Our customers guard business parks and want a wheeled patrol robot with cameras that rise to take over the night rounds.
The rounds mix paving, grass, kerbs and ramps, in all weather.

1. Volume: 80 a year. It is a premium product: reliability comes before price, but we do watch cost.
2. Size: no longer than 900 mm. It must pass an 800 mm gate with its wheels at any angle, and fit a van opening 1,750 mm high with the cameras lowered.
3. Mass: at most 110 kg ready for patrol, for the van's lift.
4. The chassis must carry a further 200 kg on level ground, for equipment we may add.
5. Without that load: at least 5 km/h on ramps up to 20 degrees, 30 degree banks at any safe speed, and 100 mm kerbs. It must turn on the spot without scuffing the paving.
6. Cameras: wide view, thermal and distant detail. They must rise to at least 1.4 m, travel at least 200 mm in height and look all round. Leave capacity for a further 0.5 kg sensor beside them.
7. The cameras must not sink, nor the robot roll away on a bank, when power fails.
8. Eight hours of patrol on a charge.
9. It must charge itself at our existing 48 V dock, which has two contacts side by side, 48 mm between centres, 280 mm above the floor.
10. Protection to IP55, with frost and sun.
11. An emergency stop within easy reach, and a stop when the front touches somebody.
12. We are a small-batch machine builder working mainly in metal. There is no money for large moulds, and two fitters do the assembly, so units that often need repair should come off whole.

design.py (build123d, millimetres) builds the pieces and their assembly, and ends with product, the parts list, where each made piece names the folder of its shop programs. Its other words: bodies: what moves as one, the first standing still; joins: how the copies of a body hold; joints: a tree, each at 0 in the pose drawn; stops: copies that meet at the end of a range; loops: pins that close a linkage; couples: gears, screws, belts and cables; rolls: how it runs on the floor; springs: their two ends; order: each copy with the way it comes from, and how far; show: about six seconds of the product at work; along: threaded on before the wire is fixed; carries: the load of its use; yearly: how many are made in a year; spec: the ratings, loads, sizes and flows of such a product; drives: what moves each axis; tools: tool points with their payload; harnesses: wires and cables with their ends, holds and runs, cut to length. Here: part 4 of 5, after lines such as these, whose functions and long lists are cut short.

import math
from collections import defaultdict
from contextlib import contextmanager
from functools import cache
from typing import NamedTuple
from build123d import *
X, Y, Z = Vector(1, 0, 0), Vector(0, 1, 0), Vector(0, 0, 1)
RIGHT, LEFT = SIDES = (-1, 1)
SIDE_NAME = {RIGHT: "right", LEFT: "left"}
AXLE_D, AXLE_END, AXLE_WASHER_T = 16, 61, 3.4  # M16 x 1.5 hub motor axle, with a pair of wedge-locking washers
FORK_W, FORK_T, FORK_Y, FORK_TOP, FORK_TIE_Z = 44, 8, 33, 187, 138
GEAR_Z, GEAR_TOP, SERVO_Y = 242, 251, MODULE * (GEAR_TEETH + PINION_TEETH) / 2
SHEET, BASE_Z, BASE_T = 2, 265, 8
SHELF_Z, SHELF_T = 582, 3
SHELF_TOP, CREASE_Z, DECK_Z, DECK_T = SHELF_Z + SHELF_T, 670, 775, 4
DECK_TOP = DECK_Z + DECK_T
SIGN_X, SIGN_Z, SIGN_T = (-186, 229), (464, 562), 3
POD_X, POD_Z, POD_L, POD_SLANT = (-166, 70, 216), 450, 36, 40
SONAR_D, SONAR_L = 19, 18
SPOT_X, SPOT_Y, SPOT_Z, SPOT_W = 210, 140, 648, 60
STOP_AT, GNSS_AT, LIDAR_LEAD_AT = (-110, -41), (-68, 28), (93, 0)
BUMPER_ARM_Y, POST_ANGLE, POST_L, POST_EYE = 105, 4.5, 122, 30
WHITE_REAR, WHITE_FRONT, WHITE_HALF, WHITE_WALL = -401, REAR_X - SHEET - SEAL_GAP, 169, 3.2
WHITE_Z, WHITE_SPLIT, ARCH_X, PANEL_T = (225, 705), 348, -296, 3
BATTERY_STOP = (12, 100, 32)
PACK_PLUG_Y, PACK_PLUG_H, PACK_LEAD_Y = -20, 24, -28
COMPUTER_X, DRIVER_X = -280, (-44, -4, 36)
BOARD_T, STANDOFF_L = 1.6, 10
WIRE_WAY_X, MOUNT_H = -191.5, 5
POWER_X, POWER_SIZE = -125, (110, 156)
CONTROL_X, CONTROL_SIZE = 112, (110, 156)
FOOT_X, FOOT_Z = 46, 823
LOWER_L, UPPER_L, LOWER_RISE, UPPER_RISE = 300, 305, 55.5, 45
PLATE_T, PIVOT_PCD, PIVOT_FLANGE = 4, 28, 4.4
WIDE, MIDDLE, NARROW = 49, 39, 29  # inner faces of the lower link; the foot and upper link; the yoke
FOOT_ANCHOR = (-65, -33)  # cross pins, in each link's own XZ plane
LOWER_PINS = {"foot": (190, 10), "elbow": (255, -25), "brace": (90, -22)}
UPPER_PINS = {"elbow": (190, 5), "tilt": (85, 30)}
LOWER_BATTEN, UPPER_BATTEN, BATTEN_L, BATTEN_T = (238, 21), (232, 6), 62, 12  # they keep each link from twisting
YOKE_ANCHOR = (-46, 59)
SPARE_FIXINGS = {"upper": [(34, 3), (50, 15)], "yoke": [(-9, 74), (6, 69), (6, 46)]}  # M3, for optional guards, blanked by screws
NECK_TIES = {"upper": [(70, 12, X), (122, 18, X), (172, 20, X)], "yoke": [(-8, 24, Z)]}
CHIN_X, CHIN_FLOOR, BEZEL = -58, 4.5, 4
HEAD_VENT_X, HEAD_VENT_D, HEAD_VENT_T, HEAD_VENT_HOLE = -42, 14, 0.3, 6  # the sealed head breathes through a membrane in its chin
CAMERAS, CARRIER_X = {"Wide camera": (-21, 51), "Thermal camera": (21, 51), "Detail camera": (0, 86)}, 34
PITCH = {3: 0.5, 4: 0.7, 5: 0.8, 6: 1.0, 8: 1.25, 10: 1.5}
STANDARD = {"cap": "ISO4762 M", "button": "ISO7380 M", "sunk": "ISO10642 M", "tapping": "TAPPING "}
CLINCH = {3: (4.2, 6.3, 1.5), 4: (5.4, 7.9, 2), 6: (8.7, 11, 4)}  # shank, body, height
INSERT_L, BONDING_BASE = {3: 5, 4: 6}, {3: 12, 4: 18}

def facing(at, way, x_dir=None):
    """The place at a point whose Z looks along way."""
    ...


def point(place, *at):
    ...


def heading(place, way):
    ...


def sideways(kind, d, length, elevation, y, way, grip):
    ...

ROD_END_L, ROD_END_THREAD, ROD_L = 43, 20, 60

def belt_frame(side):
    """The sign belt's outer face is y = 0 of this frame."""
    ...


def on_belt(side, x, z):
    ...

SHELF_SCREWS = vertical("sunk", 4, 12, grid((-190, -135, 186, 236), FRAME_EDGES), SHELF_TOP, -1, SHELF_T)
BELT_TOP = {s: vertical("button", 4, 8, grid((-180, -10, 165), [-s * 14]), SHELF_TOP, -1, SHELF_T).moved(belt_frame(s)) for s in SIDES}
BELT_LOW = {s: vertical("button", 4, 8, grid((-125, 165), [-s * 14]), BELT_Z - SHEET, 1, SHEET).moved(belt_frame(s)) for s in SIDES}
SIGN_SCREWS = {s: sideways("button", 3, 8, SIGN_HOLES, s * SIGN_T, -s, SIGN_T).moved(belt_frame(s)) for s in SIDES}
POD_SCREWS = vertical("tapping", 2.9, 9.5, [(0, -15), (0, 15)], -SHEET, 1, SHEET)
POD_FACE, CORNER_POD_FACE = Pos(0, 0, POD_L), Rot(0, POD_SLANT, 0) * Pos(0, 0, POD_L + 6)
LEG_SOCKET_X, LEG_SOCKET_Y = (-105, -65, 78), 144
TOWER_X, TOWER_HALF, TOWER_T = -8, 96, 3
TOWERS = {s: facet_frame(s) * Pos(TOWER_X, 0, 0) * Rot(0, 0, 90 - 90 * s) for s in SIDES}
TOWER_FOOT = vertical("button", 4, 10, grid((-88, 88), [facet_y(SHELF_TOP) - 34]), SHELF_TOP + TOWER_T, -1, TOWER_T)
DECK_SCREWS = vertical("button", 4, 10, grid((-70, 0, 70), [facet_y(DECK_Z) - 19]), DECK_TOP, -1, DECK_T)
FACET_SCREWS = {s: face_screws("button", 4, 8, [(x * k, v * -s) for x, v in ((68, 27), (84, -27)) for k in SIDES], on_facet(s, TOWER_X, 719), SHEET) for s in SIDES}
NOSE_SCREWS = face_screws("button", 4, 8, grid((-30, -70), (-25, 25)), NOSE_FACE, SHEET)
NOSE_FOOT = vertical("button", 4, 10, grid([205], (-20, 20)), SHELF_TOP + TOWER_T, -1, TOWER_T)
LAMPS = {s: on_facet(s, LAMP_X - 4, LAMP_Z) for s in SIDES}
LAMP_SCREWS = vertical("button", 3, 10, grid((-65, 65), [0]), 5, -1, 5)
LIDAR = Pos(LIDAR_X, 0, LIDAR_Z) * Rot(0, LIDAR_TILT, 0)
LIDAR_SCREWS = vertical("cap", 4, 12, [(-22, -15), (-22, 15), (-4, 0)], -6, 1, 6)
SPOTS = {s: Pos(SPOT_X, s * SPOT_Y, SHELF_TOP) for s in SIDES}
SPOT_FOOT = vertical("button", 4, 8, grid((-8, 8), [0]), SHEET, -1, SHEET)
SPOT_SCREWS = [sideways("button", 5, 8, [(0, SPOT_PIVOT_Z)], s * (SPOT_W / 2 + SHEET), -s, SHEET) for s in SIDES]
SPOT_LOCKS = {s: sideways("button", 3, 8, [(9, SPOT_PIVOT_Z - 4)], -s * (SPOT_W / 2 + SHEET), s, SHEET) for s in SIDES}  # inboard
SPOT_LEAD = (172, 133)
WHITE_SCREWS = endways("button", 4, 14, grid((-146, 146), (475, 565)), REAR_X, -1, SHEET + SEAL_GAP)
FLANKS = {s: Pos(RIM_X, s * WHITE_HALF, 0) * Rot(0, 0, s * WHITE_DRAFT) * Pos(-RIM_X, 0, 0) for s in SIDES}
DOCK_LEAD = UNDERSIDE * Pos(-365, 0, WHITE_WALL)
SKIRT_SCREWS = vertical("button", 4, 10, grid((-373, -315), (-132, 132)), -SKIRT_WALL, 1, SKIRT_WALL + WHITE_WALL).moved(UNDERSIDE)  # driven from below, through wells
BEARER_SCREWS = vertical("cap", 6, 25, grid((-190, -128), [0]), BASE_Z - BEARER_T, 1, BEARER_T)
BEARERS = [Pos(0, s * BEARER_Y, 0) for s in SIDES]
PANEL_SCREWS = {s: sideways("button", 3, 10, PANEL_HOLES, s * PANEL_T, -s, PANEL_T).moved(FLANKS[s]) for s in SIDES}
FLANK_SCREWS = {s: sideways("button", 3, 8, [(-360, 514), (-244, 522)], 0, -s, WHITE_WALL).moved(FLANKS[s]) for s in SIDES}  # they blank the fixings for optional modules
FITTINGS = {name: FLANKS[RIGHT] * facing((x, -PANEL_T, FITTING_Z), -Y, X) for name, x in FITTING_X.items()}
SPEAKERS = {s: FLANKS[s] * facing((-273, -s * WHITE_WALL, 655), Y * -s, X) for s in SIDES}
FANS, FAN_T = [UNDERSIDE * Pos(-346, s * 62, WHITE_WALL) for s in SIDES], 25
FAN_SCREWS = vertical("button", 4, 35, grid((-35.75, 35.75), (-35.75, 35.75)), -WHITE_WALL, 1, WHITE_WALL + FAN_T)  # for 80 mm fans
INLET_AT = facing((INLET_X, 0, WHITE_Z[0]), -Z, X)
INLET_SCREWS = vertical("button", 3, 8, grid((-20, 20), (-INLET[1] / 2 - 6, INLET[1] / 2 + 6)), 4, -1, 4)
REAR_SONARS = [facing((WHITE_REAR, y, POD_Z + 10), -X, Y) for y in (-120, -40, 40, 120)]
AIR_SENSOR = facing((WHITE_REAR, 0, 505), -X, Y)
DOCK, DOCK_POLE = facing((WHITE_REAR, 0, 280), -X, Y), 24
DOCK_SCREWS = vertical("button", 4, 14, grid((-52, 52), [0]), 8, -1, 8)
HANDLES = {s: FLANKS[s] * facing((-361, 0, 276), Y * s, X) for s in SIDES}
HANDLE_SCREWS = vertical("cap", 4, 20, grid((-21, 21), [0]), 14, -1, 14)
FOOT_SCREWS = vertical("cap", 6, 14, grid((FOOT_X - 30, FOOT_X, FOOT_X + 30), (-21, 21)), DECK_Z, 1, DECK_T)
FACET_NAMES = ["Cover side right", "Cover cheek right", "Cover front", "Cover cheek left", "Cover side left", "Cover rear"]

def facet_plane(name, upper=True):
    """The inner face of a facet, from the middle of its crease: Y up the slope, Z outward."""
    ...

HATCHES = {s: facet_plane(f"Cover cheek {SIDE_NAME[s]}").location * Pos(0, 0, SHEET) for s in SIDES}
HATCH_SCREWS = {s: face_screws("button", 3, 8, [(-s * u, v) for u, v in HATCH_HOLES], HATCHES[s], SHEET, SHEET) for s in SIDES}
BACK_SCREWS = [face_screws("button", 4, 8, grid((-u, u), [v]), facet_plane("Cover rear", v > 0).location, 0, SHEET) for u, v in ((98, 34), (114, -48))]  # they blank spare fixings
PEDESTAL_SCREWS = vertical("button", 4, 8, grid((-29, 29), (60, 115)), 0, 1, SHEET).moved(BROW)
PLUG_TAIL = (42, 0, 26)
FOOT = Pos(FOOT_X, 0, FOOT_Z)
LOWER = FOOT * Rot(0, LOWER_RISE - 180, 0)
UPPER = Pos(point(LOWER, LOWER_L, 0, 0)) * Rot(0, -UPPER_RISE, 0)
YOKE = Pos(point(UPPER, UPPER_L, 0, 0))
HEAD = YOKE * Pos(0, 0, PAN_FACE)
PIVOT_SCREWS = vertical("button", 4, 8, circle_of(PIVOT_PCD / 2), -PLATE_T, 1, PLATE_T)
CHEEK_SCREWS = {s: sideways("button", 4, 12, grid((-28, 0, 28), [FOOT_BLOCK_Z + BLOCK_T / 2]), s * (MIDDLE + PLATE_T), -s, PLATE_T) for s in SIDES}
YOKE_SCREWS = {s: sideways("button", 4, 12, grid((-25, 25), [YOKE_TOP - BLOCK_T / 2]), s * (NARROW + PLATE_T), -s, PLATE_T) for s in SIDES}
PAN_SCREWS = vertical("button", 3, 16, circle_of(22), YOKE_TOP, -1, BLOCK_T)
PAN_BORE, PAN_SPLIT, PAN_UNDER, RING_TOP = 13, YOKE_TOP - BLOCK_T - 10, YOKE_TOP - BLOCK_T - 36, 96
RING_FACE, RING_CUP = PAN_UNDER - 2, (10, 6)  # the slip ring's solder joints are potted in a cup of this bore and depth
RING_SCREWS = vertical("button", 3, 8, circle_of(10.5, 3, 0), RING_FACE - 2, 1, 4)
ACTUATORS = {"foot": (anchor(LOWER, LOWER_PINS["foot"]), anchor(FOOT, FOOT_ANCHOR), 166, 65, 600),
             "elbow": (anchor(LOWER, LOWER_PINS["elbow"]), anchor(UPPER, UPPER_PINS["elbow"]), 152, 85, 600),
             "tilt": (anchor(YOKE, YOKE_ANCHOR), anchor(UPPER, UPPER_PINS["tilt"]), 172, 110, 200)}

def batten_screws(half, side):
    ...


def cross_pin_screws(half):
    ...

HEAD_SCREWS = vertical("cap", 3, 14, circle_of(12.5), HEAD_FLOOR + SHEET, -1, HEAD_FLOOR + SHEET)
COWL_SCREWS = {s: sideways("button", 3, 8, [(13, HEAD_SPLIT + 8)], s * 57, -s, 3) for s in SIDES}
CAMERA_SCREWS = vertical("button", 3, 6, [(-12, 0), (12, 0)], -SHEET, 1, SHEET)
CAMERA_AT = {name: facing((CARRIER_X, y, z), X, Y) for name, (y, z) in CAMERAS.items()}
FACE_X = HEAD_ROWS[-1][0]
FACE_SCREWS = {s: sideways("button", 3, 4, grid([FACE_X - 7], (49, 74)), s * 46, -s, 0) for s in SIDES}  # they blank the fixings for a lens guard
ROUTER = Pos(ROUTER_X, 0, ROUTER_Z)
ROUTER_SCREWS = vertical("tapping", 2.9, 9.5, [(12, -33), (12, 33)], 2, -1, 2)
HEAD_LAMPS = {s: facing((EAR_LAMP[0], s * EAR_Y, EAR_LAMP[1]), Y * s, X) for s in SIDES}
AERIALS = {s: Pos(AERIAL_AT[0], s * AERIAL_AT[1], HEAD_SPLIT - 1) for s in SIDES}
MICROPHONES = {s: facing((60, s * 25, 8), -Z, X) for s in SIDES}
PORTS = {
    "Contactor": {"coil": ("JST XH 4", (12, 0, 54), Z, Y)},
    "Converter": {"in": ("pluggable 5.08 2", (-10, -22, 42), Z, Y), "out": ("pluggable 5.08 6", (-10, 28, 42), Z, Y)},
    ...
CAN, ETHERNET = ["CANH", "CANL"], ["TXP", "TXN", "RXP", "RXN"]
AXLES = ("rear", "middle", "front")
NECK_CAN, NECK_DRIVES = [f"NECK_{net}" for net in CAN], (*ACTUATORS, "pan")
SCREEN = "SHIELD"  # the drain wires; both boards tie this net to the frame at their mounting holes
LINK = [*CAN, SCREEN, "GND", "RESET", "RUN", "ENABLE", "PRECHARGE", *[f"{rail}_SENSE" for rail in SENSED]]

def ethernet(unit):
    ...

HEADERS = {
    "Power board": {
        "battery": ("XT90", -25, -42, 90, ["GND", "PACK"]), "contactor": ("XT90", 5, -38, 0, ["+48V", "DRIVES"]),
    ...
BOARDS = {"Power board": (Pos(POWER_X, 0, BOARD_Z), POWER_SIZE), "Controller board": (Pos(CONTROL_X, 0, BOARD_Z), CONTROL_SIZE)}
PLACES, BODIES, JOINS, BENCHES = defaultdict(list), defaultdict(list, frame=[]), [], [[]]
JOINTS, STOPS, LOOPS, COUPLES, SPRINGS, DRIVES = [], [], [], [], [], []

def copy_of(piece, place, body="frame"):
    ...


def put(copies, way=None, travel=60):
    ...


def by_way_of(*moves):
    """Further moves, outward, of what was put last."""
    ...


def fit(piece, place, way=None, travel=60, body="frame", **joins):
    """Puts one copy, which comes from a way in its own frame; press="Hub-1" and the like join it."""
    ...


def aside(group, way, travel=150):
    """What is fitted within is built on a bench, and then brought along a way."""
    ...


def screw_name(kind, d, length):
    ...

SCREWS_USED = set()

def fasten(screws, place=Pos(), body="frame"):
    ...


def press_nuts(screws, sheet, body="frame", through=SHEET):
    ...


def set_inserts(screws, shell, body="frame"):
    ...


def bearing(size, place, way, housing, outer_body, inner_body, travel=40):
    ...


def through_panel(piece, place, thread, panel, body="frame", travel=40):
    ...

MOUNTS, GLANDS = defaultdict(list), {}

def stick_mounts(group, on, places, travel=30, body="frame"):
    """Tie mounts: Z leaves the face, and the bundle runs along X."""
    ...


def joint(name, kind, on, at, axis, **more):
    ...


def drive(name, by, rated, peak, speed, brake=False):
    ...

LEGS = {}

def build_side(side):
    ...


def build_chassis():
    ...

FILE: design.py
def build_white_module():
    """It is fitted out and wired on the bench through its open front. Its leads go ahead of it through the rear wall, and plug into the boards."""
    for place in BEARERS:
        fit("Module bearer", place, -Z, 30)
        fasten(BEARER_SCREWS, place)
    with aside("white module", -X, 200):
        housing = fit("Rear housing", Pos())
        GLANDS["dock"] = fit("Gland", DOCK_LEAD, Z, 30)
        by_way_of(X * 170)
        fit("Panel nut M12", DOCK_LEAD * Pos(0, 0, -WHITE_WALL) * Rot(180, 0, 0), Z, 20)
        for at in SKIRT_SCREWS.at(SKIRT_SCREWS.grip):
            fit("Bonding nut M4", facing(at, SKIRT_SCREWS.way), Z, 10, glue=housing)
            by_way_of(X * 170)
        for screws in PANEL_SCREWS.values():
            for at in screws.at(PANEL_T + WHITE_WALL)[:-1]:
                fit("Bonding nut M3", facing(at, screws.way), Z, 10, glue=housing)
                by_way_of(X * 170)
        for screws in FLANK_SCREWS.values():
            for at in screws.at(WHITE_WALL):
                fit("Bonding nut M3", facing(at, screws.way), Z, 10, glue=housing)
                by_way_of(X * 170)
            fasten(screws)
        for place in FANS:
            fit("Fan", place, Z, 10)
            by_way_of(X * 200)
            fasten(FAN_SCREWS, place)
            put([copy_of("Nut M4", place * Pos(at)) for at in FAN_SCREWS.at(FAN_SCREWS.grip)], heading(place, Z), 15)
            by_way_of(X * 200)
        with aside("skirt", -Z, 40):
            skirt = fit("Rear skirt", Pos())
            for screws in (DOCK_SCREWS.moved(DOCK), INLET_SCREWS.moved(INLET_AT), *map(HANDLE_SCREWS.moved, HANDLES.values()), *[s._replace(seats=s.seats[-1:]) for s in PANEL_SCREWS.values()]):
                set_inserts(screws, skirt)
            put([copy_of(piece, DOCK * Pos(x, 0, 0)) for piece, x in (("Dock block", 0), ("Dock plus contact", DOCK_POLE), ("Dock minus contact", -DOCK_POLE))], -X, 30)
            fasten(DOCK_SCREWS, DOCK)
            fit("Inlet filter", INLET_AT, Z, 20)
            fasten(INLET_SCREWS, INLET_AT)
            for place in HANDLES.values():
                fit("Handle", place, Z, 30)
                fasten(HANDLE_SCREWS, place)
        fasten(SKIRT_SCREWS)
        for place in SPEAKERS.values():
            fit("Speaker", place, Z, 20, glue=housing)
            by_way_of(X * 100)
        for place in REAR_SONARS:
            fit("Sonar", place, Z, 30, glue=housing)
        through_panel("Air sensor", AIR_SENSOR, "M16", WHITE_WALL, travel=200)
        stick_mounts("rear wall", housing, [facing((WHITE_REAR + WHITE_WALL, y, 482), X, Y) for y in (-85, 30, 85)], 200)
        with aside("switch panel", -Y, 24):
            fit("Switch panel", FLANKS[RIGHT] * Pos(0, -PANEL_T, 0))
            for piece, place in FITTINGS.items():
                through_panel(piece, place, "M16", PANEL_T)
        fit("Side panel", FLANKS[LEFT], Y, 10)
        for screws in PANEL_SCREWS.values():
            fasten(screws)
        band = fit("Seam band", Pos(), X, 30, glue=housing)  # gap-filling polyurethane
        with aside("housing front", X, 30):
            front = fit("Housing front", Pos())
            stick_mounts("speakers", front, [facing((WHITE_FRONT - WHITE_WALL, 70, 600), -X, Z)], 40)
            for at in WHITE_SCREWS.at(WHITE_SCREWS.grip + WHITE_WALL):
                fit("Bonding nut M4", facing(at, -X), Z, 40, glue=front)
        JOINS.extend([front, other, "glue"] for other in (band, housing))
    fasten(WHITE_SCREWS)


def build_top():
    with aside("shelf", Z, 140):
        shelf = fit("Shelf", Pos())
        for screws in (NOSE_FOOT, *map(TOWER_FOOT.moved, TOWERS.values()), *map(SPOT_FOOT.moved, SPOTS.values())):
            press_nuts(screws, shelf, through=SHELF_T)
        for side, stations in ((RIGHT, (-70, 120)), (LEFT, (-70, 15))):
            stick_mounts(f"{SIDE_NAME[side]} shelf", shelf, [facing((x, side * 88, SHELF_Z), -Z, X) for x in stations])
    fasten(SHELF_SCREWS)
    for piece in ("Shelf kerb", "Roof gasket"):
        fit(piece, Pos(), Z, 20, glue=shelf)
    with aside("nose bracket", Z, 30):
        press_nuts(NOSE_SCREWS, fit("Nose bracket", Pos()), through=TOWER_T)
    fasten(NOSE_FOOT)
    for side, place in TOWERS.items():
        with aside(f"{SIDE_NAME[side]} tower", Z, 30):
            tower = fit("Tower", place)
            for screws in (DECK_SCREWS.moved(place), FACET_SCREWS[side]):
                press_nuts(screws, tower, through=TOWER_T)
        fasten(TOWER_FOOT, place)
    with aside("upper cover", Z, 220):
        facets = {name: copy_of(name, Pos()) for name in FACET_NAMES}
        for k, name in enumerate(FACET_NAMES):  # TIG corner welds, ground smooth
            put([facets[name]], facet_plane(name, False).z_dir if k else None, 30)
            JOINS.append([facets[name], facets[FACET_NAMES[k - 1]], "weld"])
        ledge = fit("Cover ledge", Pos(), -Z, 200)
        JOINS.extend([ledge, facets[name], "weld"] for name in FACET_NAMES[1:4])
        fit("Ledge gasket", Pos(), Z, 20, glue=ledge)
        for side, word in SIDE_NAME.items():
            press_nuts(LAMP_SCREWS.moved(LAMPS[side]), facets[f"Cover side {word}"])
            press_nuts(HATCH_SCREWS[side], facets[f"Cover cheek {word}"])
            fit("Lamp bar", LAMPS[side], Z, 30)
            fasten(LAMP_SCREWS, LAMPS[side])
        for screws in BACK_SCREWS:
            press_nuts(screws, facets["Cover rear"])
            fasten(screws)
        with aside("lidar", Z, 60):
            set_inserts(PEDESTAL_SCREWS, fit("Lidar pedestal", Pos()))
            put([copy_of("Lidar", LIDAR), copy_of("Lidar window", LIDAR)], Z, 30)
            fasten(LIDAR_SCREWS, LIDAR)
        fasten(PEDESTAL_SCREWS)
    for side in SIDES:
        fasten(FACET_SCREWS[side])
        fit("Hatch", HATCHES[side] * Pos(0, 0, SHEET / 2) * Rot(0, 90 + 90 * side, 0), Z * -side, 20)
        fasten(HATCH_SCREWS[side])
    fasten(NOSE_SCREWS)
    for side, place in SPOTS.items():
        fit("Grommet", Pos(SPOT_LEAD[0], side * SPOT_LEAD[1], SHELF_TOP), Z, 15, snap=shelf)
        fit("Spot bracket", place, Z, 30)
        fasten(SPOT_FOOT, place)
        lamp = [copy_of("Spotlight", place), copy_of("Spot lens", place)]
        put(lamp, Z, 60)
        JOINS.append([*lamp, "glue"])  # as bought
        for screws in (*SPOT_SCREWS, SPOT_LOCKS[side]):
            fasten(screws, place)


def close_sides():
    for side in SIDES:
        with aside(f"{SIDE_NAME[side]} belt", Y * side, 60):
            belt = fit(f"Belt {SIDE_NAME[side]}", belt_frame(side))
            for screws in (BELT_TOP, BELT_LOW, SIGN_SCREWS):
                press_nuts(screws[side], belt)
            stick_mounts(f"{SIDE_NAME[side]} belt", belt, [on_belt(side, x, 490) * Pos(0, 0, -SHEET) * Rot(180, 0, 0) for x in (-115, 10, 125)])
            fit("Sign plate", belt_frame(side) * Pos(0, min(0, side * SIGN_T), 0), Y * side, 20)
            fasten(SIGN_SCREWS[side])
            for x, piece, face in zip(POD_X, ("Sonar pod", "Sonar pod", "Corner pod"), (POD_FACE, POD_FACE, CORNER_POD_FACE)):
                place = on_belt(side, x, POD_Z)
                pod = fit(piece, place, Z, 30)
                fasten(POD_SCREWS, place)
                fit("Sonar", place * face, Z, 30, glue=pod)
        fasten(BELT_TOP[side])
        fasten(BELT_LOW[side])


PUSH_RODS = {}
PIN_SIZE = {WIDE: "Long", MIDDLE: "Middle", NARROW: "Short"}


def side_plate(piece, link, half, side, body, first=False):
    return fit(piece, link * Pos(0, side * (half + PLATE_T / 2) - PLATE_T / 2, 0), None if first else Y * side, 30, body)


def pivot_bearing(link, half, side, plate, body, pin_body):
    bearing("F6801", link * facing((0, side * (half + 0.1), 0), Y * side), Z, plate, body, pin_body, 15)


def pivot_pin(link, x, half, side, body, turn):
    place = link * facing((x, side * half, 0), Y * -side, X) * Rot(0, 0, turn)
    fit("Pivot pin", place, Z, 15, body)
    fasten(PIVOT_SCREWS, place, body)


def cross_pin(link, at, half, body, eye=None):
    """Screws a pin to the right plate; an actuator's eye goes on between two sleeves."""
    place = link * facing((at[0], 0, at[1]), Y)
    fit(f"{PIN_SIZE[half]} pin", place, Z, 30, body)
    fasten(cross_pin_screws(half)[0], place, body)
    if eye:
        fit(f"{PIN_SIZE[half]} sleeve", place * Pos(0, 0, -half), Z, 2 * half + 10, body)


def close_pin(link, at, half, body):
    fit(f"{PIN_SIZE[half]} sleeve", link * facing((at[0], half, at[1]), -Y), -Z, half + 10, body)


def left_screws(link, pins, half, body):
    for x, z in pins:
        fasten(cross_pin_screws(half)[1], link * facing((x, 0, z), Y), body)


def push_rod(name, on, to):
    start, end, closed, stroke, _ = ACTUATORS[name]
    way, out = (end - start).normalized(), (end - start).length - closed
    case, rod = f"{name} actuator", f"{name} rod"
    PUSH_RODS[name] = [copy_of(case.capitalize(), facing(start, way, Y.cross(way)), case), copy_of(rod.capitalize(), facing(end, way, Y.cross(way)), rod)]
    put(PUSH_RODS[name], Y, 90)
    joint(case, "hinge", on, start, Y, range=[-100, 100])  # the eye is free on its pin: the linkage sets its swing
    joint(rod, "slide", case, start + way * 100, way, range=[round(-out, 1), round(stroke - out, 1)])
    LOOPS.append({"between": [rod, to], "at": end, "axis": Y})


def neck_plate(which, side):
    piece, link, half, body, pins, held = {
        "foot": ("Foot cheek", FOOT, MIDDLE, "frame", [], "lower link"),
        "lower": ("Lower link plate", LOWER, WIDE, "lower link", [(0, 45), (LOWER_L, 45)], None),
        "upper": ("Upper link plate", UPPER, MIDDLE, "upper link", [(UPPER_L, 0)], "lower link"),
        "yoke": ("Yoke cheek", YOKE, NARROW, "yoke", [], "upper link")}[which]
    with aside(f"{SIDE_NAME[side]} {which} plate", Y, 30):
        plate = side_plate(piece, link, half, side, body, True)
        if held:
            pivot_bearing(link, half, side, plate, body, held)
        for x, turn in pins:
            pivot_pin(link, x, half, side, body, turn)
        if which in SPARE_FIXINGS:
            fasten(sideways("button", 3, 4, SPARE_FIXINGS[which], side * (half + PLATE_T), -side, 0), link, body)
        if side == LEFT and which in NECK_TIES:
            stick_mounts(body, plate, [link * facing((x, half, z), -Y, way) for x, z, way in NECK_TIES[which]], body=body)


def build_neck():
    """The neck is stacked lying on its right side, then stood on the deck."""
    anchors = [(FOOT, FOOT_ANCHOR, MIDDLE, "frame"), (LOWER, LOWER_PINS["foot"], WIDE, "lower link"), (LOWER, LOWER_PINS["elbow"], WIDE, "lower link"),
               (UPPER, UPPER_PINS["elbow"], MIDDLE, "upper link"), (UPPER, UPPER_PINS["tilt"], MIDDLE, "upper link"), (YOKE, YOKE_ANCHOR, NARROW, "yoke")]
    battens = {"Lower batten": (LOWER * Pos(LOWER_BATTEN[0], 0, LOWER_BATTEN[1]), WIDE, "lower link"),
               "Upper batten": (UPPER * Pos(UPPER_BATTEN[0], 0, UPPER_BATTEN[1]), MIDDLE, "upper link")}
    with aside("neck", Z, 60):
        for which in ("lower", "foot", "upper", "yoke"):
            neck_plate(which, RIGHT)
        fit("Foot block", FOOT, Y, 30)
        fasten(CHEEK_SCREWS[RIGHT], FOOT)
        with aside("pan drive", Y, 80):
            fit("Yoke block", YOKE, body="yoke")
            servo = [copy_of("Pan servo", YOKE, "yoke"), copy_of("Pan output", YOKE, "head")]
            put(servo, -Z, 40)
            fasten(PAN_SCREWS, YOKE, "yoke")
            rings = [copy_of("Slip ring", YOKE, "yoke"), copy_of("Slip ring rotor", YOKE, "head")]
            put(rings, -Z, 70)
            cap = fit("Ring cap", YOKE, -Z, 20, "yoke")
            fasten(RING_SCREWS, YOKE, "yoke")
            JOINS.append([fit("Rotor bush", YOKE, Z, 40, "head", press=servo[1]), rings[1], "press"])
        fasten(YOKE_SCREWS[RIGHT], YOKE, "yoke")
        cross_pin(LOWER, LOWER_PINS["brace"], WIDE, "lower link")
        for piece, (place, half, body) in battens.items():
            fit(piece, place, Y, 30, body)
            fasten(batten_screws(half, RIGHT), place, body)
        for pin in anchors:
            cross_pin(*pin, eye=True)
        push_rod("foot", "lower link", "frame")
        push_rod("elbow", "lower link", "upper link")
        push_rod("tilt", "yoke", "upper link")
        for link, at, half, body in anchors:
            close_pin(link, at, half, body)
        neck_plate("yoke", LEFT)
        fasten(YOKE_SCREWS[LEFT], YOKE, "yoke")
        left_screws(YOKE, [YOKE_ANCHOR], NARROW, "yoke")
        neck_plate("upper", LEFT)
        left_screws(UPPER, UPPER_PINS.values(), MIDDLE, "upper link")
        neck_plate("foot", LEFT)
        fasten(CHEEK_SCREWS[LEFT], FOOT)
        left_screws(FOOT, [FOOT_ANCHOR], MIDDLE, "frame")
        neck_plate("lower", LEFT)
        left_screws(LOWER, LOWER_PINS.values(), WIDE, "lower link")
        for place, half, body in battens.values():
            fasten(batten_screws(half, LEFT), place, body)
        with aside("deck", -Z, 30):
            deck = fit("Deck", Pos())
            GLANDS["neck"] = through_panel("Wide gland", Pos(FOOT_X, 0, DECK_TOP), "M12", DECK_T)
        fasten(FOOT_SCREWS)
        fit("Deck grommet", Pos(*LIDAR_LEAD_AT, DECK_TOP), Z, 15, snap=deck)
        stick_mounts("deck", deck, [facing((-15, -38, DECK_Z), -Z, X)])
        through_panel("Stop button", Pos(*STOP_AT, DECK_TOP), "M22", DECK_T)
        through_panel("Gnss receiver", Pos(*GNSS_AT, DECK_TOP), "M12", DECK_T)
        fit("Ring potting", YOKE, body="yoke", glue=cap)  # over the soldered leads, with the neck upside down
        BENCHES[-1][-1]["in_place"] = "poured"
    for place in TOWERS.values():
        fasten(DECK_SCREWS, place)
    included = LOWER_RISE + UPPER_RISE
    joint("neck foot", "hinge", "frame", FOOT.position, Y, moves="lower link", range=[40 - LOWER_RISE, 85 - LOWER_RISE])
    joint("neck elbow", "hinge", "lower link", UPPER.position, -Y, moves="upper link", range=[70 - included, 170 - included])
    joint("head tilt", "hinge", "upper link", YOKE.position, Y, moves="yoke", range=[-45, 45])
    joint("head pan", "hinge", "yoke", HEAD.position, Z, moves="head", range=[-180, 180])
    drive("neck foot", PUSH_RODS["foot"], 35, 50, 12, True)  # on a lever of 58 to 73 mm; the lead screws lock themselves in place of brakes
    drive("neck elbow", PUSH_RODS["elbow"], 15, 22, 18, True)  # on a lever of 25 to 52 mm
    drive("head tilt", PUSH_RODS["tilt"], 8, 12, 35, True)  # on a lever of 42 to 75 mm
    drive("head pan", servo, 3, 8, 60, True)

def build_head():
    with aside("head shell", Z, 60):
        shell = fit("Head shell", HEAD, body="head")
        fit("Head vent", HEAD * Pos(HEAD_VENT_X, 0, CHIN_FLOOR), Z, 120, "head", glue=shell)
        for name, (y, z) in CAMERAS.items():
            fit("Thermal window" if name == "Thermal camera" else "Window", HEAD * facing((FACE_X - 1, y, z), X), Z, 20, "head", glue=shell)
        for side in SIDES:
            set_inserts(COWL_SCREWS[side].moved(HEAD), shell, "head")
            set_inserts(FACE_SCREWS[side].moved(HEAD), shell, "head")
            fasten(FACE_SCREWS[side], HEAD, "head")
            through_panel("Antenna", HEAD * AERIALS[side], "SMA", 3, "head", 12)
            by_way_of(X * 25 - Y * side * 40, Z * 60)
            through_panel("Head lamp", HEAD * HEAD_LAMPS[side], "M22", 3, "head", 30)
            fit("Microphone", HEAD * MICROPHONES[side], Z, 20, "head", glue=shell)
    with aside("cameras", Z, 120):
        fit("Camera carrier", HEAD, body="head")
        for name, place in CAMERA_AT.items():
            fit(name, HEAD * place, Z, 30, "head")
            fasten(CAMERA_SCREWS, HEAD * place, "head")
    fasten(HEAD_SCREWS, HEAD, "head")
    fit("Router", HEAD * ROUTER, Z, 80, "head")
    fasten(ROUTER_SCREWS, HEAD * ROUTER, "head")
    fit("Head cowl", HEAD, Z, 170, "head")
    for screws in COWL_SCREWS.values():
        fasten(screws, HEAD, "head")


build_chassis()
build_white_module()
for side in SIDES:
    build_side(side)
build_top()
build_neck()
build_head()
close_sides()


# ---------------------------------------------------------------- wiring
# 48 V, 36 A   battery (fuse 50) > drawer connector > power board > converter (6 A, fuse 10) and contactor (30 A, fuse 35); the pack reports charge, current and heat by CAN
# Charging     socket (8 A, fuse 10) and dock (12 A, fuse 15) each have an ideal diode and a sense line; the robot does not drive while the socket is live
# 48 V drives  contactor > six steering servos (3 A a side, fuse 4) and three wheel drivers, each limited to 8 A (fuse 10): 920 W at the wheels,
#              where 20 degrees at full speed ask 520
# 24 V, 10.6 A converter > controller board > computer (fuse 5); safety relay (5); lamp bars and spotlights (2); fans (0.5); logic (0.5)
# 24 V neck    safety relay > three push-rod actuators and the pan servo, each with its own fuse (2), driver and position sensor
# 12 V, 2 A    converter > controller board > lidar (fuse 2); slip ring > router > cameras, microphones and head lamps (1.5)
# 5 V, 1 A     24 V > controller board > twelve sonars, two inertial units, satellite receiver and air sensor; USB feeds depth camera and scanner
# Stop         button, bumper edge or watchdog drop the safety relay (stop category 1). At once it cuts the neck and RUN, and the drivers ramp the wheels down
#              by themselves, within 1.2 s. After 1.5 s it takes ENABLE, the precharge and the contactor: wheels and steering go dead, and the brakes close
#              on standing wheels. It resets only when the mirror contact shows the contactor open
# Start        after the reset the controller precharges the drives through a PTC, for 1 s at most, and closes the contactor once they stand at 85%.
# Guards       lidars and sonars slow the robot to 0.15 m/s within 0.5 m of an obstacle, where the ramp takes 8 mm,
#              falling to 0.06 on 30 degrees, where it takes 7; the inertial units stop the wheels when it
#              rears at a step
# Slopes       the controller keeps speed limit and ramp set to the slope: 1.64 m/s and 1.5 m/s2 up to 20 degrees, falling to 0.3 and 0.25 at 30; in reverse 0.5 m/s.
#              Slopes over 20 degrees are taken with the bogies downhill, up as down: so the robot stays upright even if the supply fails and the brakes close at once.
#              Grass steeper than wet tests allow is barred
# Buses        chassis and neck each have a CAN line that is looped from drive to drive and ended at both ends
# Screens      each has a drain wire on a pin of its own, which leads to the frame by a board's mounting hole or a wheel driver's case
# Braided bundles are potted in adhesive heat-shrink where they pass a gland or grommet

HARNESSES = []
# With rocker, bogie and spring all down on their stops, a leg's lead still has two bends of 30 and 15 or more to spare between gland and plug
FREE_LENGTHS = {  # from end to hold to end, in the order of each harness's runs
    "battery": [220, 105], "pack switch": [220], "contactor": [300], "converter": [250], "rear driver supply": [155], "rear driver bus": [165],
    "middle driver supply": [180], "middle driver bus": [200], "front driver supply": [230], "front driver bus": [245], "safety relay": [145],
    "right inertial unit": [120], "left inertial unit": [120], "trunk": [295, 180, 100, 110, 105, 85, 90, 80, 95, 110, 125, 115, 165],
    "right bumper": [140, 75, 105, 160, 80, 200], "left bumper": [140, 75, 105, 160], "front sensors": [165, 175, 200, 205, 215],
    "network": [185, 175, 90, 185, 175], "rear": [55, 120, 145, 90, 50, 60, 60, 145, 275, 255, 105, 90, 85, 105, 120], "speakers": [255, 125, 125],
    "dock": [440, 112], "charge socket": [360], "buttons": [105, 80, 140], "right rear leg": [80, 151, 146, 90, 43, 230],
    "right rear socket": [165, 140, 130], "right middle leg": [80, 151, 146, 90, 43, 230], "right middle socket": [165, 140, 145],
    "right front leg": [80, 151, 146, 90, 43, 265], "right front socket": [140, 120, 260], "left rear leg": [80, 151, 146, 90, 43, 200],
    "left rear socket": [165, 140, 130], "left middle leg": [80, 151, 146, 90, 43, 200], "left middle socket": [165, 140, 140],
    "left front leg": [80, 151, 146, 90, 43, 305], "left front socket": [140, 120, 260], "right lamp bar": [255], "right spotlight": [250],
    "right sonars": [100, 130, 120, 100, 150, 200], "left lamp bar": [255], "left spotlight": [250], "left sonars": [100, 130, 120, 100, 150, 200],
    "deck": [115, 105, 375, 405], "lidar": [70, 350], "neck": [85, 85, 280, 145, 150, 160, 53, 51, 175, 95, 105, 112, 38, 42], "uplink": [170],
    "wide camera": [110], "thermal camera": [110], "detail camera": [75], "head lamps": [75, 75], "head audio": [190, 190], "right aerial": [65],
    "left aerial": [65],
}
COLOURS = {"GND": "black", SCREEN: "grey", "CANH": "yellow", "CANL": "green", "ECHO": "white", "TXP": "white", "TXN": "orange", "RXP": "grey", "RXN": "blue", "TX": "orange", "RX": "blue",
           "_U": "yellow", "_V": "green", "_W": "blue", "_A": "brown", "_B": "grey", "RESET": "violet", "WATCHDOG": "white", "+12V": "yellow",
           "FLASH": "blue", "SPOTS": "blue", "FANS": "blue", "ENABLE": "orange", "PRECHARGE": "brown", "SENSE": "white"}
POWER, CONTROL = BOARDS
THREADED = {"fitted_in_place": True}
# Screened cables for moving runs: kind, diameter
ONE_PAIR, TWO_PAIRS = ("2x0.08 screened twisted-pair robot cable", 2.4), ("4x0.08 screened twisted-pair robot cable", 3)
FEEDBACK = ("9x0.08 screened PTFE robot cable", 3)
# M23 insert 16 + 3: the phases take its three 1.5 mm contacts; both drain wires share one crimp
LEG_PINS = {"phases": (6, 12, 19), "sensors": (1, 2, 3, 4, 5, 7, 8, 9, 10, 11), "supply": (13, 14), "bus": (15, 16, 17, 18, 11)}


def place_of(copy):
    piece, number = copy.rsplit("-", 1)
    return PLACES[piece][int(number) - 1]


def header(board, socket, **more):
    return {"board": f"{board}-1", "ref": f"J{list(HEADERS[board]).index(socket) + 1}", "keyed": "label", **more}


def nets_of(board, socket):
    return HEADERS[board][socket][-1]


def lead(copy, at, out, row=X, by="lead", **more):
    """A wire end, in the copy's own frame."""
    place = place_of(copy)
    return {"on": copy, "by": by, "at": point(place, at), "out": heading(place, out), "row": heading(place, row), **more}


def port(copy, name, **more):
    plug, at, out, row = PORTS[copy.rsplit("-", 1)[0]][name]
    return lead(copy, at, out, row, plug, keyed="label", **more)


def tie(copy, place, at, way):
    return {"tie": copy, "at": point(place, at), "along": heading(place, way)}


def tied(bundle, *groups):
    """Ties on rows of mounts, for a bundle of that diameter."""
    mounts = [copy for group in groups for copy in MOUNTS[group]]
    return {f"t{k}": tie(copy, place_of(copy), (0, 0, MOUNT_H + bundle / 2), X) for k, copy in enumerate(mounts, 1)}


def gripped(copy, z):
    return {"by": copy, "at": point(place_of(copy), 0, 0, z), "along": heading(place_of(copy), Z)}


def colour(net):
    return next((shade for word, shade in COLOURS.items() if word in net), "red")


def pins(first, nets):
    """A pin for each net: those listed, or counted on from the first."""
    return first if isinstance(first, tuple) else range(first, first + len(nets))


def wires(start, end, nets, size="AWG26", amps=0.1, first=1, far=1):
    return [[net, f"{start}.{a}", f"{end}.{b}", f"{size} {colour(net)}", amps] for net, a, b in zip(nets, pins(first, nets), pins(far, nets))]


def cable(kind, start, end, nets, amps=0.05, first=1, far=1):
    """A screened cable; the last of its nets is the drain wire's."""
    cores = [[net, str(a), str(b), colour(net), 0 if net == SCREEN else amps] for net, a, b in zip(nets, pins(first, nets), pins(far, nets))]
    return {"kind": kind[0], "d": kind[1], "from": start, "to": end, "cores": cores}


def covered(cover, *via):
    return {"via": via, "cover": cover}


def harness(name, after, ends, runs, conductors=(), holds=(), cables=()):
    lengths = iter(FREE_LENGTHS.get(name, []))
    runs = [run if isinstance(run, dict) else {"via": run} for run in runs]
    for run in runs:
        *before, last = run["via"]
        run["via"] = [item for stop in before for item in ([stop, next(lengths, 0)] if isinstance(stop, str) else [list(stop)])] + [last]
    HARNESSES.append({"name": name, "after": after, "ends": ends, "holds": dict(holds), "runs": runs, "wires": list(conductors), "cables": list(cables)})


def jumper(name, after, board, socket, end, size="AWG26", amps=0.1, via=(), plug=()):
    """Pin for pin, from a socket of a board to a unit; twisted, if it carries the bus."""
    nets, run = nets_of(board, socket), ["a", *via, "b"]
    harness(name, after, {"a": header(board, socket, **dict(plug)), "b": end}, [covered("twisted", *run) if CAN[0] in nets else run], wires("a", "b", nets, size, amps))


def wire_leg(side, k, axle):
    """A leg is wired and tested on the bench, before its cover goes on, and plugs into a socket under the belt."""
    leg, word, driver = LEGS[side, axle], SIDE_NAME[side], f"Wheel driver-{k + 1}"
    at = lambda *p: point(leg["place"], *p)
    name, x = leg["name"], LEG_SOCKET_X[k]
    socket, plug = (f"Leg {piece}-{k + 1 + 3 * (side > 0)}" for piece in ("socket", "plug"))
    phases, steering = ["PHASE_U", "PHASE_V", "PHASE_W"], nets_of(POWER, name)
    sensors = ["+5V", "GND", "HALL_U", "HALL_V", "HALL_W", "ENCODER_A", "ENCODER_B", "BRAKE_A", "BRAKE_B", SCREEN]
    coil = [at(*p) for p in ((4, 2, 278), (14, -2, 290), (12, -16, 296), (-2, -21, 299), (-19, -15, 300), (-26, 4, 299))]  # it takes up the steering
    harness(f"{name} leg", leg["gasket"],
            {"hub": lead(leg["axle"], (0, 0, AXLE_END), Z, pitch=0.5), "servo": port(leg["servo"], "bus", **THREADED),
             "plug": lead(socket, PLUG_TAIL, X, Y, "M23 19", drawn=plug, keyed="label", after=plug, **THREADED)},
            [covered("sleeve", "hub", at(0, 74, 100), "fork", at(0, 39, 160), at(0, 22, 172), at(0, 2, 184), at(0, 0, 215), "bush"),
             ["bush", *coil, "y"], ["servo", at(-10, -12, 313), at(-26, 4, 308), "y"],
             covered("sleeve", "y", "gland", at(-21.5, 115, 310), point(place_of(plug), 75, 0, 45), "plug")],
            wires("plug", "hub", phases, "AWG16 PTFE", 9, LEG_PINS["phases"]) + wires("plug", "servo", steering[:2], "AWG22 PTFE", 1, LEG_PINS["supply"]),
            {"fork": tie(leg["fork"], leg["place"], (0, FORK_Y + FORK_T + 3.2, FORK_TIE_Z), Z), "bush": gripped(leg["bush"], -4),
             "y": {"at": at(-24.5, SERVO_Y - 4, 299), "along": heading(leg["place"], Y)}, "gland": gripped(leg["gland"], 12) | {"after": f"@{name} cover"}},
            [cable(FEEDBACK, "plug", "hub", sensors, 0.2, LEG_PINS["sensors"], 4), cable(TWO_PAIRS, "plug", "servo", steering[2:], first=LEG_PINS["bus"], far=3)])
    harness(f"{name} socket", f"@{word} tub side",
            {"socket": lead(socket, (0, 0, -10), -Z, pitch=0.6), "motor": port(driver, f"{word} motor"), "sensors": port(driver, f"{word} sensors"), "board": header(POWER, name)},
            [["socket", (min(x, 50), side * 134, 500), "motor"], ["socket", (min(x, 50), side * 132, 474), "sensors"],
             ["socket", (x - 15, side * 138, 462), (POWER_X + HEADERS[POWER][name][1], side * 104, 478), "board"]],
            wires("socket", "motor", phases, "AWG16 PTFE", 9, LEG_PINS["phases"]) + wires("socket", "board", steering[:2], "AWG22 PTFE", 1, LEG_PINS["supply"]), (),
            [cable(FEEDBACK, "socket", "sensors", sensors, 0.2, LEG_PINS["sensors"]), cable(TWO_PAIRS, "socket", "board", steering[2:], first=LEG_PINS["bus"], far=3)])


def wire_tray():
    done, way = "Computer-1", WIRE_WAY_X
    pack = lambda y: lead("Battery connector-1", (-BATTERY_STOP[0] / 2, y - PACK_PLUG_Y, PACK_PLUG_H / 2), -X, Y)
    harness("battery", done, {"a": header(POWER, "battery"), "b": pack(PACK_LEAD_Y)}, [covered("braid", "a", (-170, -36, 505), (way, PACK_LEAD_Y, 425), "t1", "b")],
            wires("a", "b", nets_of(POWER, "battery"), "8 mm2 silicone", 36), tied(12, "battery"))
    jumper("pack switch", done, POWER, "pack switch", pack(-12), via=[(-182, -50, 456), (way, -42, 425), (-160, -14, 360)])
    jumper("contactor", done, POWER, "contactor", lead("Contactor-1", (-12, 0, 54), Z, Y), "8 mm2 silicone", 30, [(-155, -54, 520), (way, -60, 425)])
    jumper("converter", done, POWER, "converter", port("Converter-1", "in"), "AWG16 silicone", 6.3, [(-165, 36, 490), (way, 36, 425)])
    for k, axle in enumerate(AXLES):
        driver = f"Wheel driver-{k + 1}"
        over = lambda name: [(-78, HEADERS[POWER][f"{axle} {name}"][2], 535), (DRIVER_X[k] - 22, HEADERS[POWER][f"{axle} {name}"][2], 556)]
        jumper(f"{axle} driver supply", done, POWER, f"{axle} supply", port(driver, "supply"), "AWG16 silicone", 8, over("supply"))
        jumper(f"{axle} driver bus", done, POWER, f"{axle} bus", port(driver, "bus"), via=over("bus"))
    jumper("safety relay", done, CONTROL, "safety", port("Safety relay-1", "supply"), "AWG20", 4.7, [(168, -10, 515)])
    for k, word in enumerate(SIDE_NAME.values()):
        jumper(f"{word} inertial unit", done, CONTROL, f"{word} inertial", port(f"Inertial unit-{k + 1}", "bus"), via=[(172, SIDES[k] * 52, 462), (206, SIDES[k] * 54, 466)])
    sockets = ("supply", "computer", "serial", "link")
    harness("trunk", done,
            {**{name: header(CONTROL, name) for name in sockets}, "converter": port("Converter-1", "out"), "host": port(done, "supply"), "uart": port(done, "serial"),
             "power": header(POWER, "link"), "relay": port("Safety relay-1", "coil"), "coil": port("Contactor-1", "coil")},
            [covered("braid", "converter", (-178, 60, 355), (-180, -70, 380), (way, -80, 425), (-178, -96, 440), "t1"), ["coil", (way, -86, 425), (-178, -100, 436), "t1"],
             ["host", (-188, -92, 470), "t1"], ["uart", (-192, -80, 470), "t1"], ["t1", "t2"], ["power", (-78, -84, 456), "t2"], ["t2", "t3"],
             *[["t3", (CONTROL_X + HEADERS[CONTROL][name][1], -88, 462), name] for name in sockets], ["t3", "t4"], ["t4", (180, -70, 505), "relay"]],
            [w for first, nets, amps in ((1, ["+12V"], 2), (2, 3 * ["GND"], 4.2), (5, 2 * ["+24V"], 5.3)) for w in wires("supply", "converter", nets, "AWG18 silicone", amps, first, first)]
            + wires("computer", "host", nets_of(CONTROL, "computer"), "AWG20", 3.8) + wires("serial", "uart", nets_of(CONTROL, "serial"))
            + wires("link", "power", LINK[3:], first=4, far=4) + wires("relay", "coil", ["COIL", "MIRROR_A", "MIRROR_B"], "AWG22", 0.3)
            + wires("link", "coil", ["CONTACTOR"], "AWG24", 0.3, len(LINK) + 1, 4),
            tied(10, "right tray"), [cable(ONE_PAIR, "link", "power", LINK[:3])])


def wire_front():
    for k, (side, word) in enumerate(SIDE_NAME.items(), 1):
        y = side * BUMPER_ARM_Y
        ends = {"board": header(CONTROL, f"{word} bumper", **THREADED), "sonar": lead(f"Front sonar-{k}", (0, 0, -SONAR_L), -Z, Y)}
        runs = [covered("braid", "sonar", (304, side * 144, 192), (322, side * 122, 245), "arm", "gland"), ["gland", (222, side * 102, 325), "t1"],
                ["t1", (205, side * 95, 425), (178, side * 76, 462), "board"]]
        conductors = wires("board", "sonar", nets_of(CONTROL, f"{word} bumper"))
        if side == RIGHT:
            ends |= {"edge": lead("Safety edge-1", (14, y + 15, -11.7), -Z, by="solder"), "relay": port("Safety relay-1", "edge", **THREADED)}  # potted at the edge
            runs += [covered("braid", "edge", (358, y + 19, 248), "arm"), ["t1", (222, -95, 425), (204, -62, 510), "relay"]]
            conductors += wires("relay", "edge", ["EDGE_A", "EDGE_B"])
        harness(f"{word} bumper", "@bumper", ends, runs, conductors,
                {"arm": tie(f"Bumper arm-{k}", Pos(), (312, y - side * 16.5, BASE_Z - 4), X), "gland": gripped(f"Small gland-{k}", 12), **tied(2.6, f"{word} frame")})
    harness("front sensors", "@shelf",
            {"scanner": port("Scanner-1", "usb"), "depth": port("Depth camera-1", "usb"), "usb 1": port("Computer-1", "usb 1"), "usb 2": port("Computer-1", "usb 2")},
            [["usb 1", "t1"], ["usb 2", "t1"], ["t1", "t2"], ["t2", "scanner"], ["t2", (215, -30, 520), "depth"]], holds=tied(7, "right shelf"),
            cables=[{"kind": "USB cable", "d": 4, "from": a, "to": b, "amps": 0.6} for a, b in (("usb 1", "scanner"), ("usb 2", "depth"))])
    harness("network", "@shelf",
            {"head": header(CONTROL, "head data"), "lidar": header(CONTROL, "lidar data"), "lan 1": port("Computer-1", "lan 1"), "lan 2": port("Computer-1", "lan 2")},
            [["lan 1", "t1"], ["lan 2", "t1"], ["t1", "t2"], ["t2", "head"], ["t2", "lidar"]], holds=tied(7, "left shelf"),
            cables=[{"kind": "4x0.14 twisted-pair Ethernet cable", "d": 4, "from": unit, "to": lan,
                     "cores": [[net, str(k + 1), "1236"[k], colour(net), 0.05] for k, net in enumerate(ethernet(unit))]} for unit, lan in (("head", "lan 1"), ("lidar", "lan 2"))])


def wire_rear():
    """All that lies in the white module is plugged and tied before its front goes on; the far ends wait until it stands on the robot."""
    done, later = "Side panel-1", {"after": "@white module"}
    ties = {name: hold | (later if hold["tie"] in MOUNTS["left tray"] else {}) for name, hold in tied(5.4, "rear wall", "left tray").items()}
    sonars, fans = nets_of(CONTROL, "rear sonars"), nets_of(CONTROL, "fans")
    harness("rear", done,
            {**{f"s{k}": port(f"Sonar-{k + 1}", "echo") for k in range(4)}, **{f"f{k}": lead(f"Fan-{k + 1}", (-28, 40, 18), Y) for k in range(2)},
             "sensor": lead("Air sensor-1", (0, 0, -22), -Z), **{name: header(CONTROL, name, **later) for name in ("rear sonars", "fans", "air")}},
            [["s0", "t1"], ["t1", "t2"], ["f0", (-380, -5, 400), (-380, 0, 465), "t2"], ["s1", "t2"], ["sensor", "t2"], ["t2", "t3"], ["s2", "t3"], ["f1", (-380, 118, 400), (-372, 104, 470), "t3"],
             covered("braid", "t3", (-365, 107, 480), (-230, 107, 468), (-195, 106, 462), "t4"), ["s3", (-345, 108, 462), (-200, 107, 460), "t4"], ["t4", "t5"], ["t5", "t6"],
             *[["t6", (CONTROL_X + HEADERS[CONTROL][name][1], 88, 458), name] for name in ("rear sonars", "fans", "air")]],
            [w for k in range(4) for w in wires("rear sonars", f"s{k}", sonars[3 * k:3 * k + 3], first=3 * k + 1)]
            + [w for k in range(2) for w in wires("fans", f"f{k}", fans[:2], first=2 * k + 1)] + wires("air", "sensor", nets_of(CONTROL, "air")), ties)
    harness("speakers", "@housing front", {"amplifier": port("Computer-1", "audio", **later), **{word: lead(f"Speaker-{k}", (0, 0, 26), Z) for k, word in enumerate(SIDE_NAME.values(), 1)}},
            [["right", "t1"], ["left", "t1"], ["t1", (-200, 76, 540), "amplifier"]],
            wires("amplifier", "right", ["RIGHT_A", "RIGHT_B"], "AWG24", 0.8) + wires("amplifier", "left", ["LEFT_A", "LEFT_B"], "AWG24", 0.8, 3), tied(3.4, "speakers"))
    harness("dock", done, {"board": header(POWER, "dock", **later, **THREADED), "block": lead("Dock block-1", (0, 0, 0), -Z)},
            [["board", (-178, 72, 492), (WIRE_WAY_X, 76, 425), (-230, 60, 390), (-335, 2, 405), "gland"], ["gland", "block"]], holds={"gland": gripped(GLANDS["dock"], 12)},
            cables=[{"kind": "2x2.5 round PTFE cable", "d": 6.4, "from": "board", "to": "block",
                     "cores": [[net, str(k), str(k), colour(net), 12] for k, net in enumerate(nets_of(POWER, "dock"), 1)]}])
    jumper("charge socket", done, POWER, "socket", lead("Charge socket-1", (0, 0, -16), -Z), "AWG16 silicone", 8,
           [(-180, 18, 478), (WIRE_WAY_X, 14, 425), (-230, -10, 400), (-340, -122, 408)], later)
    buttons = nets_of(POWER, "buttons")
    harness("buttons", done, {"board": header(POWER, "buttons", **later), **{name: lead(f"{name} button-1", (0, 0, -24), -Z) for name in ("Power", "Reset")}},
            [["Power", (-320, -124, 460), "y"], ["Reset", (-290, -124, 460), "y"], covered("sleeve", "y", (-200, -106, 480), (-172, -76, 468), "board")],
            wires("board", "Power", buttons[:2]) + wires("board", "Reset", buttons[2:], first=3), {"y": {"at": (-260, -110, 478), "along": X}})


def wire_top():
    for k, (side, word) in enumerate(SIDE_NAME.items(), 1):
        x, y = SPOT_LEAD[0], side * SPOT_LEAD[1]
        jumper(f"{word} lamp bar", "@upper cover", CONTROL, f"{word} lamp", lead(f"Lamp bar-{k}", (0, 0, 0), -Z), amps=0.25, via=[(115, side * 58, 540), (70, side * 66, 610)])
        jumper(f"{word} spotlight", f"Spotlight-{k}", CONTROL, f"{word} spot", lead(f"Spotlight-{k}", (-32, 0, SPOT_Z - SHELF_TOP), -X, Y), amps=0.5,
               via=[(150, side * 90, 510), (x, y, 555), (x, y, SHELF_TOP), (x - 6, y, 625)], plug=THREADED)
        sonars = nets_of(CONTROL, f"{word} sonars")
        harness(f"{word} sonars", MOUNTS[f"{word} belt"][-1],
                {"board": header(CONTROL, f"{word} sonars", after=f"@{word} belt"), **{f"s{n}": port(f"Sonar-{3 * k + 2 + n}", "echo") for n in range(3)}},
                [["s0", point(on_belt(side, POD_X[0], POD_Z), 0, 0, -8), "t1"], ["t1", "t2"], ["t2", "t3"], ["s1", point(on_belt(side, POD_X[1], POD_Z), 0, 0, -8), "t3"],
                 ["s2", point(on_belt(side, POD_X[2], POD_Z), -5, 0, -6), "t3"], ["t3", (150, side * 110, 490), "board"]],
                [w for n in range(3) for w in wires("board", f"s{n}", sonars[3 * n:3 * n + 3], first=3 * n + 1)], tied(3.6, f"{word} belt"))
    harness("deck", "@neck", {"button": lead("Stop button-1", (0, 0, -32), -Z, by="screw", pitch=4), "puck": lead("Gnss receiver-1", (0, 0, -14), -Z),
                              "relay": port("Safety relay-1", "stop"), "board": header(CONTROL, "gnss")},
            [["button", "t1"], ["puck", "t1"], covered("sleeve", "t1", (120, -20, 600), (170, 0, 540), "relay"), covered("sleeve", "t1", (125, -10, 580), "board")],
            wires("relay", "button", ["STOP1_A", "STOP1_B", "STOP2_A", "STOP2_B"], "AWG24") + wires("board", "puck", nets_of(CONTROL, "gnss")), tied(4.2, "deck"))
    harness("lidar", "@neck", {"lidar": lead("Lidar-1", (-63, 0, 10), -X, Y), "board": header(CONTROL, "lidar", **THREADED)}, [["lidar", "grommet"], ["grommet", "board"]],
            holds={"grommet": gripped("Deck grommet-1", -DECK_T / 2)},
            cables=[{"kind": "6x0.14 twisted-pair cable", "d": 5.2, "from": "board", "to": "lidar",
                     "cores": [[net, str(k), str(k), colour(net), 0.75 if k < 3 else 0.05] for k, net in enumerate(nets_of(CONTROL, "lidar"), 1)]}])


def wire_neck():
    """Neck and deck are wired on the bench, and plug into the controller. The pan servo ends the bus."""
    on_truss = lambda x: tie("Lower link plate-2", LOWER, (x, WIDE - 3.6, -4), X)
    drives = {**{name: lead(PUSH_RODS[name][0], (0, 13, 40), Y, Z) for name in ACTUATORS}, "pan": lead("Pan servo-1", (-14, 14, PAN_UNDER), -Z)}
    head = nets_of(CONTROL, "head")
    conductors = wires("head", "ring", head[:2], "AWG24 PTFE", 1.2)
    cables = [cable(TWO_PAIRS, "head", "ring", head[2:], first=3, far=3)]
    for k, (before, name) in enumerate(zip(("neck", *NECK_DRIVES), NECK_DRIVES)):
        conductors += wires("neck", name, [name.upper(), "GND"], "AWG24 PTFE", 1.25, 2 * k + 2)
        cables.append(cable(ONE_PAIR, before, name, [*NECK_CAN, SCREEN], first=6 if k else (10, 11, 1), far=3))
    harness("neck", "Gnss receiver-1",
            {**drives, "ring": lead("Slip ring-1", (0, 0, RING_FACE), -Z, by="solder", pitch=1.27), **{name: header(CONTROL, name, after="@neck", **THREADED) for name in ("neck", "head")}},
            [["neck", "y"], ["head", "y"], covered("braid", "y", "gland", point(LOWER, 15, 16, 2), "low", "high", point(UPPER, 0, 22, 0), "t1", "t2", "t3", "t4"),
             *[covered("braid", *run) for run in (("foot", "low"), ("elbow", "high"), ("tilt", "t4"), ("t4", "pan"), ("t4", "ring"))]],
            conductors, {"y": {"at": (62, 0, 520), "along": Z}, "gland": gripped(GLANDS["neck"], 12),
                         "low": on_truss(84), "high": on_truss(228), **tied(6, "upper link", "yoke")}, cables)


def wire_head():
    router, at = "Router-1", lambda *p: point(HEAD, *p)
    head = nets_of(CONTROL, "head")
    harness("uplink", router, {"a": port(router, "uplink"), "b": lead("Slip ring rotor-1", (0, 0, RING_TOP), Z, Y, pitch=0.8)}, [["a", at(-28, 8, 100), at(-4, 4, 50), "b"]],
            wires("a", "b", head[:2], "AWG24 PTFE", 1.2), cables=[cable(TWO_PAIRS, "a", "b", head[2:], first=3, far=3)])
    for name in CAMERAS:
        harness(name.lower(), router, {"a": port(router, name), "b": lead(f"{name}-1", (0, 0, 0), -Z)}, [["a", "b"]],
                wires("a", "b", ["HEAD", "GND"], "AWG28", 0.17), cables=[cable(TWO_PAIRS, "a", "b", [*ETHERNET, SCREEN], first=3, far=3)])
    for socket, piece, depth, nets, via in (("lamps", "Head lamp", 14, ["FLASH", "GND"], [(-72, 28, 92)]),
                                            ("audio", "Microphone", 10, ["SOUND", "GND"], [(36, 28, 26), (-10, 36, 50), (-48, 22, 96)])):
        harness(f"head {socket}", router,
                {"a": port(router, socket), **{word: lead(f"{piece}-{k}", (0, 0, -depth), -Z, by="solder", pitch=4) for k, word in enumerate(SIDE_NAME.values(), 1)}},
                [[word, *[at(x, s * y, z) for x, y, z in via], "a"] for s, word in SIDE_NAME.items()], wires("a", "right", nets, "AWG28") + wires("a", "left", nets, "AWG28", first=3))
    for k, word in enumerate(SIDE_NAME.values(), 1):
        harness(f"{word} aerial", router, {"a": port(router, f"{word} aerial", exit=-X), "b": lead(f"Antenna-{k}", (0, 0, -9), -Z)}, [["a", "b"]],
                cables=[{"kind": "coax", "d": 1.13, "from": "a", "to": "b"}])


wire_tray()
wire_front()
wire_rear()
for side in SIDES:
    for k, axle in enumerate(AXLES):
        wire_leg(side, k, axle)
wire_top()
wire_neck()
wire_head()


# ---------------------------------------------------------------- parts list

PLATE, FOLDING, STEEL, SHAFT, STAINLESS, NYLON = "aluminium 6061-T6", "aluminium 5052-H32", "mild steel S235", "steel C45", "stainless steel 303", "PA12"
TOUGH = "alloy steel 42CrMo4"  # hardened and tempered as sold, 30 HRC
BLACK, WHITE, GREY, ANODISED = "#1b1c20 paint", "#eeeeea paint", "#34383b paint", "#1e1f22 anodised"
MADE = {
    (PLATE, ANODISED): ["Steering housing", "Slide plate", "Differential bar", "Bogie arm", "Rocker arm", "Leg packer", "Bogie hub", "Rocker hub", "Axle hanger", "Base plate", "Module bearer",
                        "Foot cheek", "Foot block", "Lower link plate", "Upper link plate", "Lower batten", "Upper batten", "Yoke cheek", "Yoke block"],
    (PLATE, "aluminium"): ["Side frame", "Battery stop"],
    ("aluminium 6063-T6", "aluminium"): ["Jamb"],
    (PLATE, BLACK): ["Shelf", "Deck"],
    (FOLDING, BLACK): ["Tub side left", "Tub side right", "Belt left", "Belt right", "Front panel", "Rear wall", "Hatch", "Cover ledge", *FACET_NAMES],
    (FOLDING, WHITE): ["Side panel", "Switch panel"],
    (FOLDING, "aluminium"): ["Tray", "Tower", "Nose bracket", "Camera carrier"],
    ("structural steel S355", BLACK): ["Wheel fork", "Battery strap"],
    (STEEL, BLACK): ["Shock bracket", "Spot bracket", "Bumper tube", "Bumper arm", "Bumper post"],
    (SHAFT, "black zinc steel"): ["Steering spindle", "Bogie pin", "Cross axle", "Differential post"],
    (TOUGH, "blackened steel"): ["Spindle gear", "Servo pinion"],
    (TOUGH, "black zinc steel"): ["Long pin", "Middle pin", "Short pin"],
    (STAINLESS, "stainless steel"): ["Bearing spacer", "Bogie sleeve", "Rocker sleeve", "Thrust ring", "Pivot pin", "Stop peg"],
    ("acetal (POM)", "black plastic"): ["Long sleeve", "Middle sleeve", "Short sleeve"],
    ("acrylic", "white plastic"): ["Sign plate"],
    ("acrylic", "clear"): ["Hood pane"],
    (NYLON, BLACK): ["Lidar pedestal", "Sensor hood", "Sonar pod", "Corner pod", "Ring cap"],
    (NYLON, WHITE): ["Rear skirt"],
    (NYLON, "white plastic"): ["Seam band"],
    ("PET", "white plastic"): ["Battery liner"],
    ("ASA", "#eeeeea plastic"): ["Rear housing", "Housing front"],
    ("ASA", "#1b1c20 plastic"): ["Steering cover"],
    ("foam", "black rubber"): ["Cover gasket", "Notch gasket", "Housing seal", "Roof gasket", "Shelf kerb", "Ledge gasket", "Jamb seal", "Strap pad"],  # closed-cell EPDM
    (NYLON, GREY): ["Head shell", "Head cowl"],
    ("FR4", "green plastic"): ["Power board", "Controller board"],
}


def thread(d, pitch, start, end, male=False):
    start, end = ((0, 0, v) if isinstance(v, (int, float)) else v for v in (start, end))
    return {"male": male, "d": d, "pitch": pitch, "from": start, "to": end}


def threads_for(*sets):
    return [thread(s.d, PITCH[s.d], a, b) for s in sets for a, b in zip(s.at(s.grip), s.at(s.length + 2))]


def bought(name, finish, grams=None, threads=None, **more):
    return {"bought": name, "finish": finish} | ({"grams": grams} if grams else {}) | ({"threads": threads} if threads else {}) | more


HIGH_TENSILE = [("button", 4, 12), ("button", 5, 14), ("button", 5, 16), ("button", 6, 25), ("cap", 10, 30),  # class 10.9: neck, forks, stop pegs, rod ends
                ("cap", 4, 16), ("sunk", 6, 20), ("sunk", 5, 25), ("button", 5, 40)]  # and leg guides
HUB_MOTOR = ("6.5 inch single-shaft servo hub motor 48 V 400 W with 5:1 planetary gear, tyre, Hall sensors, 1024-line encoder, "
             "spring-applied brake of 20 Nm at the wheel, and a cap that frees the wheel for pushing")
BEARING_NAMES = {"32905": "tapered roller bearing 32905, static rating 21 kN", "F6801": "sealed ball bearing F6801-2RS",
                 "3005": "sealed double-row ball bearing 3005-2RS, static rating 11 kN", "3004": "sealed double-row ball bearing 3004-2RS, static rating 9.6 kN"}
STEERING_SERVO = "planetary gear servo motor 42 mm 48 V 50 W 100:1 with CAN driver and absolute encoder"
SHOCK = "coil-over shock absorber 147 mm, 30 mm stroke, 11 N/mm, with bump rubber"
PAN_SERVO = "hollow strain wave servo actuator 24 V 15 W 100:1 with CAN driver, absolute encoder and spring-applied brake of 3 Nm at the output"
ROD_END, SLIP_RING = "rod end M10 female", "flanged capsule slip ring 12.5 mm, 8 ways 2 A, 100 Mbit Ethernet"
LIDAR_UNIT, SPOT_UNIT, DOCK_UNIT = "16-line lidar 150 m 12 V 9 W", "LED cube spotlight 24 V 12 W", "charging contact block, 2 poles 20 A"
PIECES = {name: {"folder": name.lower().replace(" ", "_"), "material": material, "finish": finish} for (material, finish), names in MADE.items() for name in names} | {
    **{screw_name(*s): bought(f"{STANDARD[s[0]]}{s[1]}x{s[2]}", "black zinc steel" if s in HIGH_TENSILE else "stainless steel") for s in sorted(SCREWS_USED)},
    **{f"Clinch nut M{d}": {"bought": f"CLINCH M{d}"} for d in CLINCH},
    **{f"Insert M{d}": {"bought": f"INSERT M{d}x{length}"} for d, length in INSERT_L.items()},
    **{f"Bearing {size} {which}": bought(name, "steel") for size, name in BEARING_NAMES.items() for which in ("inner", "outer")},
    **{f"{name.capitalize()} {which}": bought(f"linear actuator 24 V 30 W, {ACTUATORS[name][4]} N, {4 * ACTUATORS[name][4]} N static, {ACTUATORS[name][3]} mm stroke, self-locking lead screw, position sensor, CAN",
                                              "black paint" if (name, which) == ("foot", "actuator") else "aluminium", grams)
       for name in ACTUATORS for which, grams in (("actuator", 260), ("rod", 50))},
    "Standoff": {"bought": f"STANDOFF M3x{STANDOFF_L}"},
    "Nut M4": {"bought": "ISO4032 M4"},
    "Axle nut": {"bought": "ISO4032 M16x1.5"},
    "Axle washer": bought("wedge-locking washer pair DIN 25201 M16, 17x25.4x3.4", "zinc steel", 7),
    "Jam nut": {"bought": "ISO4035 M10"},
    "Link rod": {"bought": f"ROD M10x{ROD_L}"},
    "Shaft seal": bought("rotary shaft seal DIN 3760 AS 30x42x6", "black rubber", 7, material="rubber NBR"),
    "Lead bush": bought("slit cable sealing bush EPDM for a 13 mm bore", "black rubber", 1, material="rubber EPDM"),
    "Rotor bush": bought("silicone bush 6.8x13.3x6", "black rubber", 1, material="silicone"),
    "Ball spacer": bought("hardened spacer 10.2x18x4", "black zinc steel"),
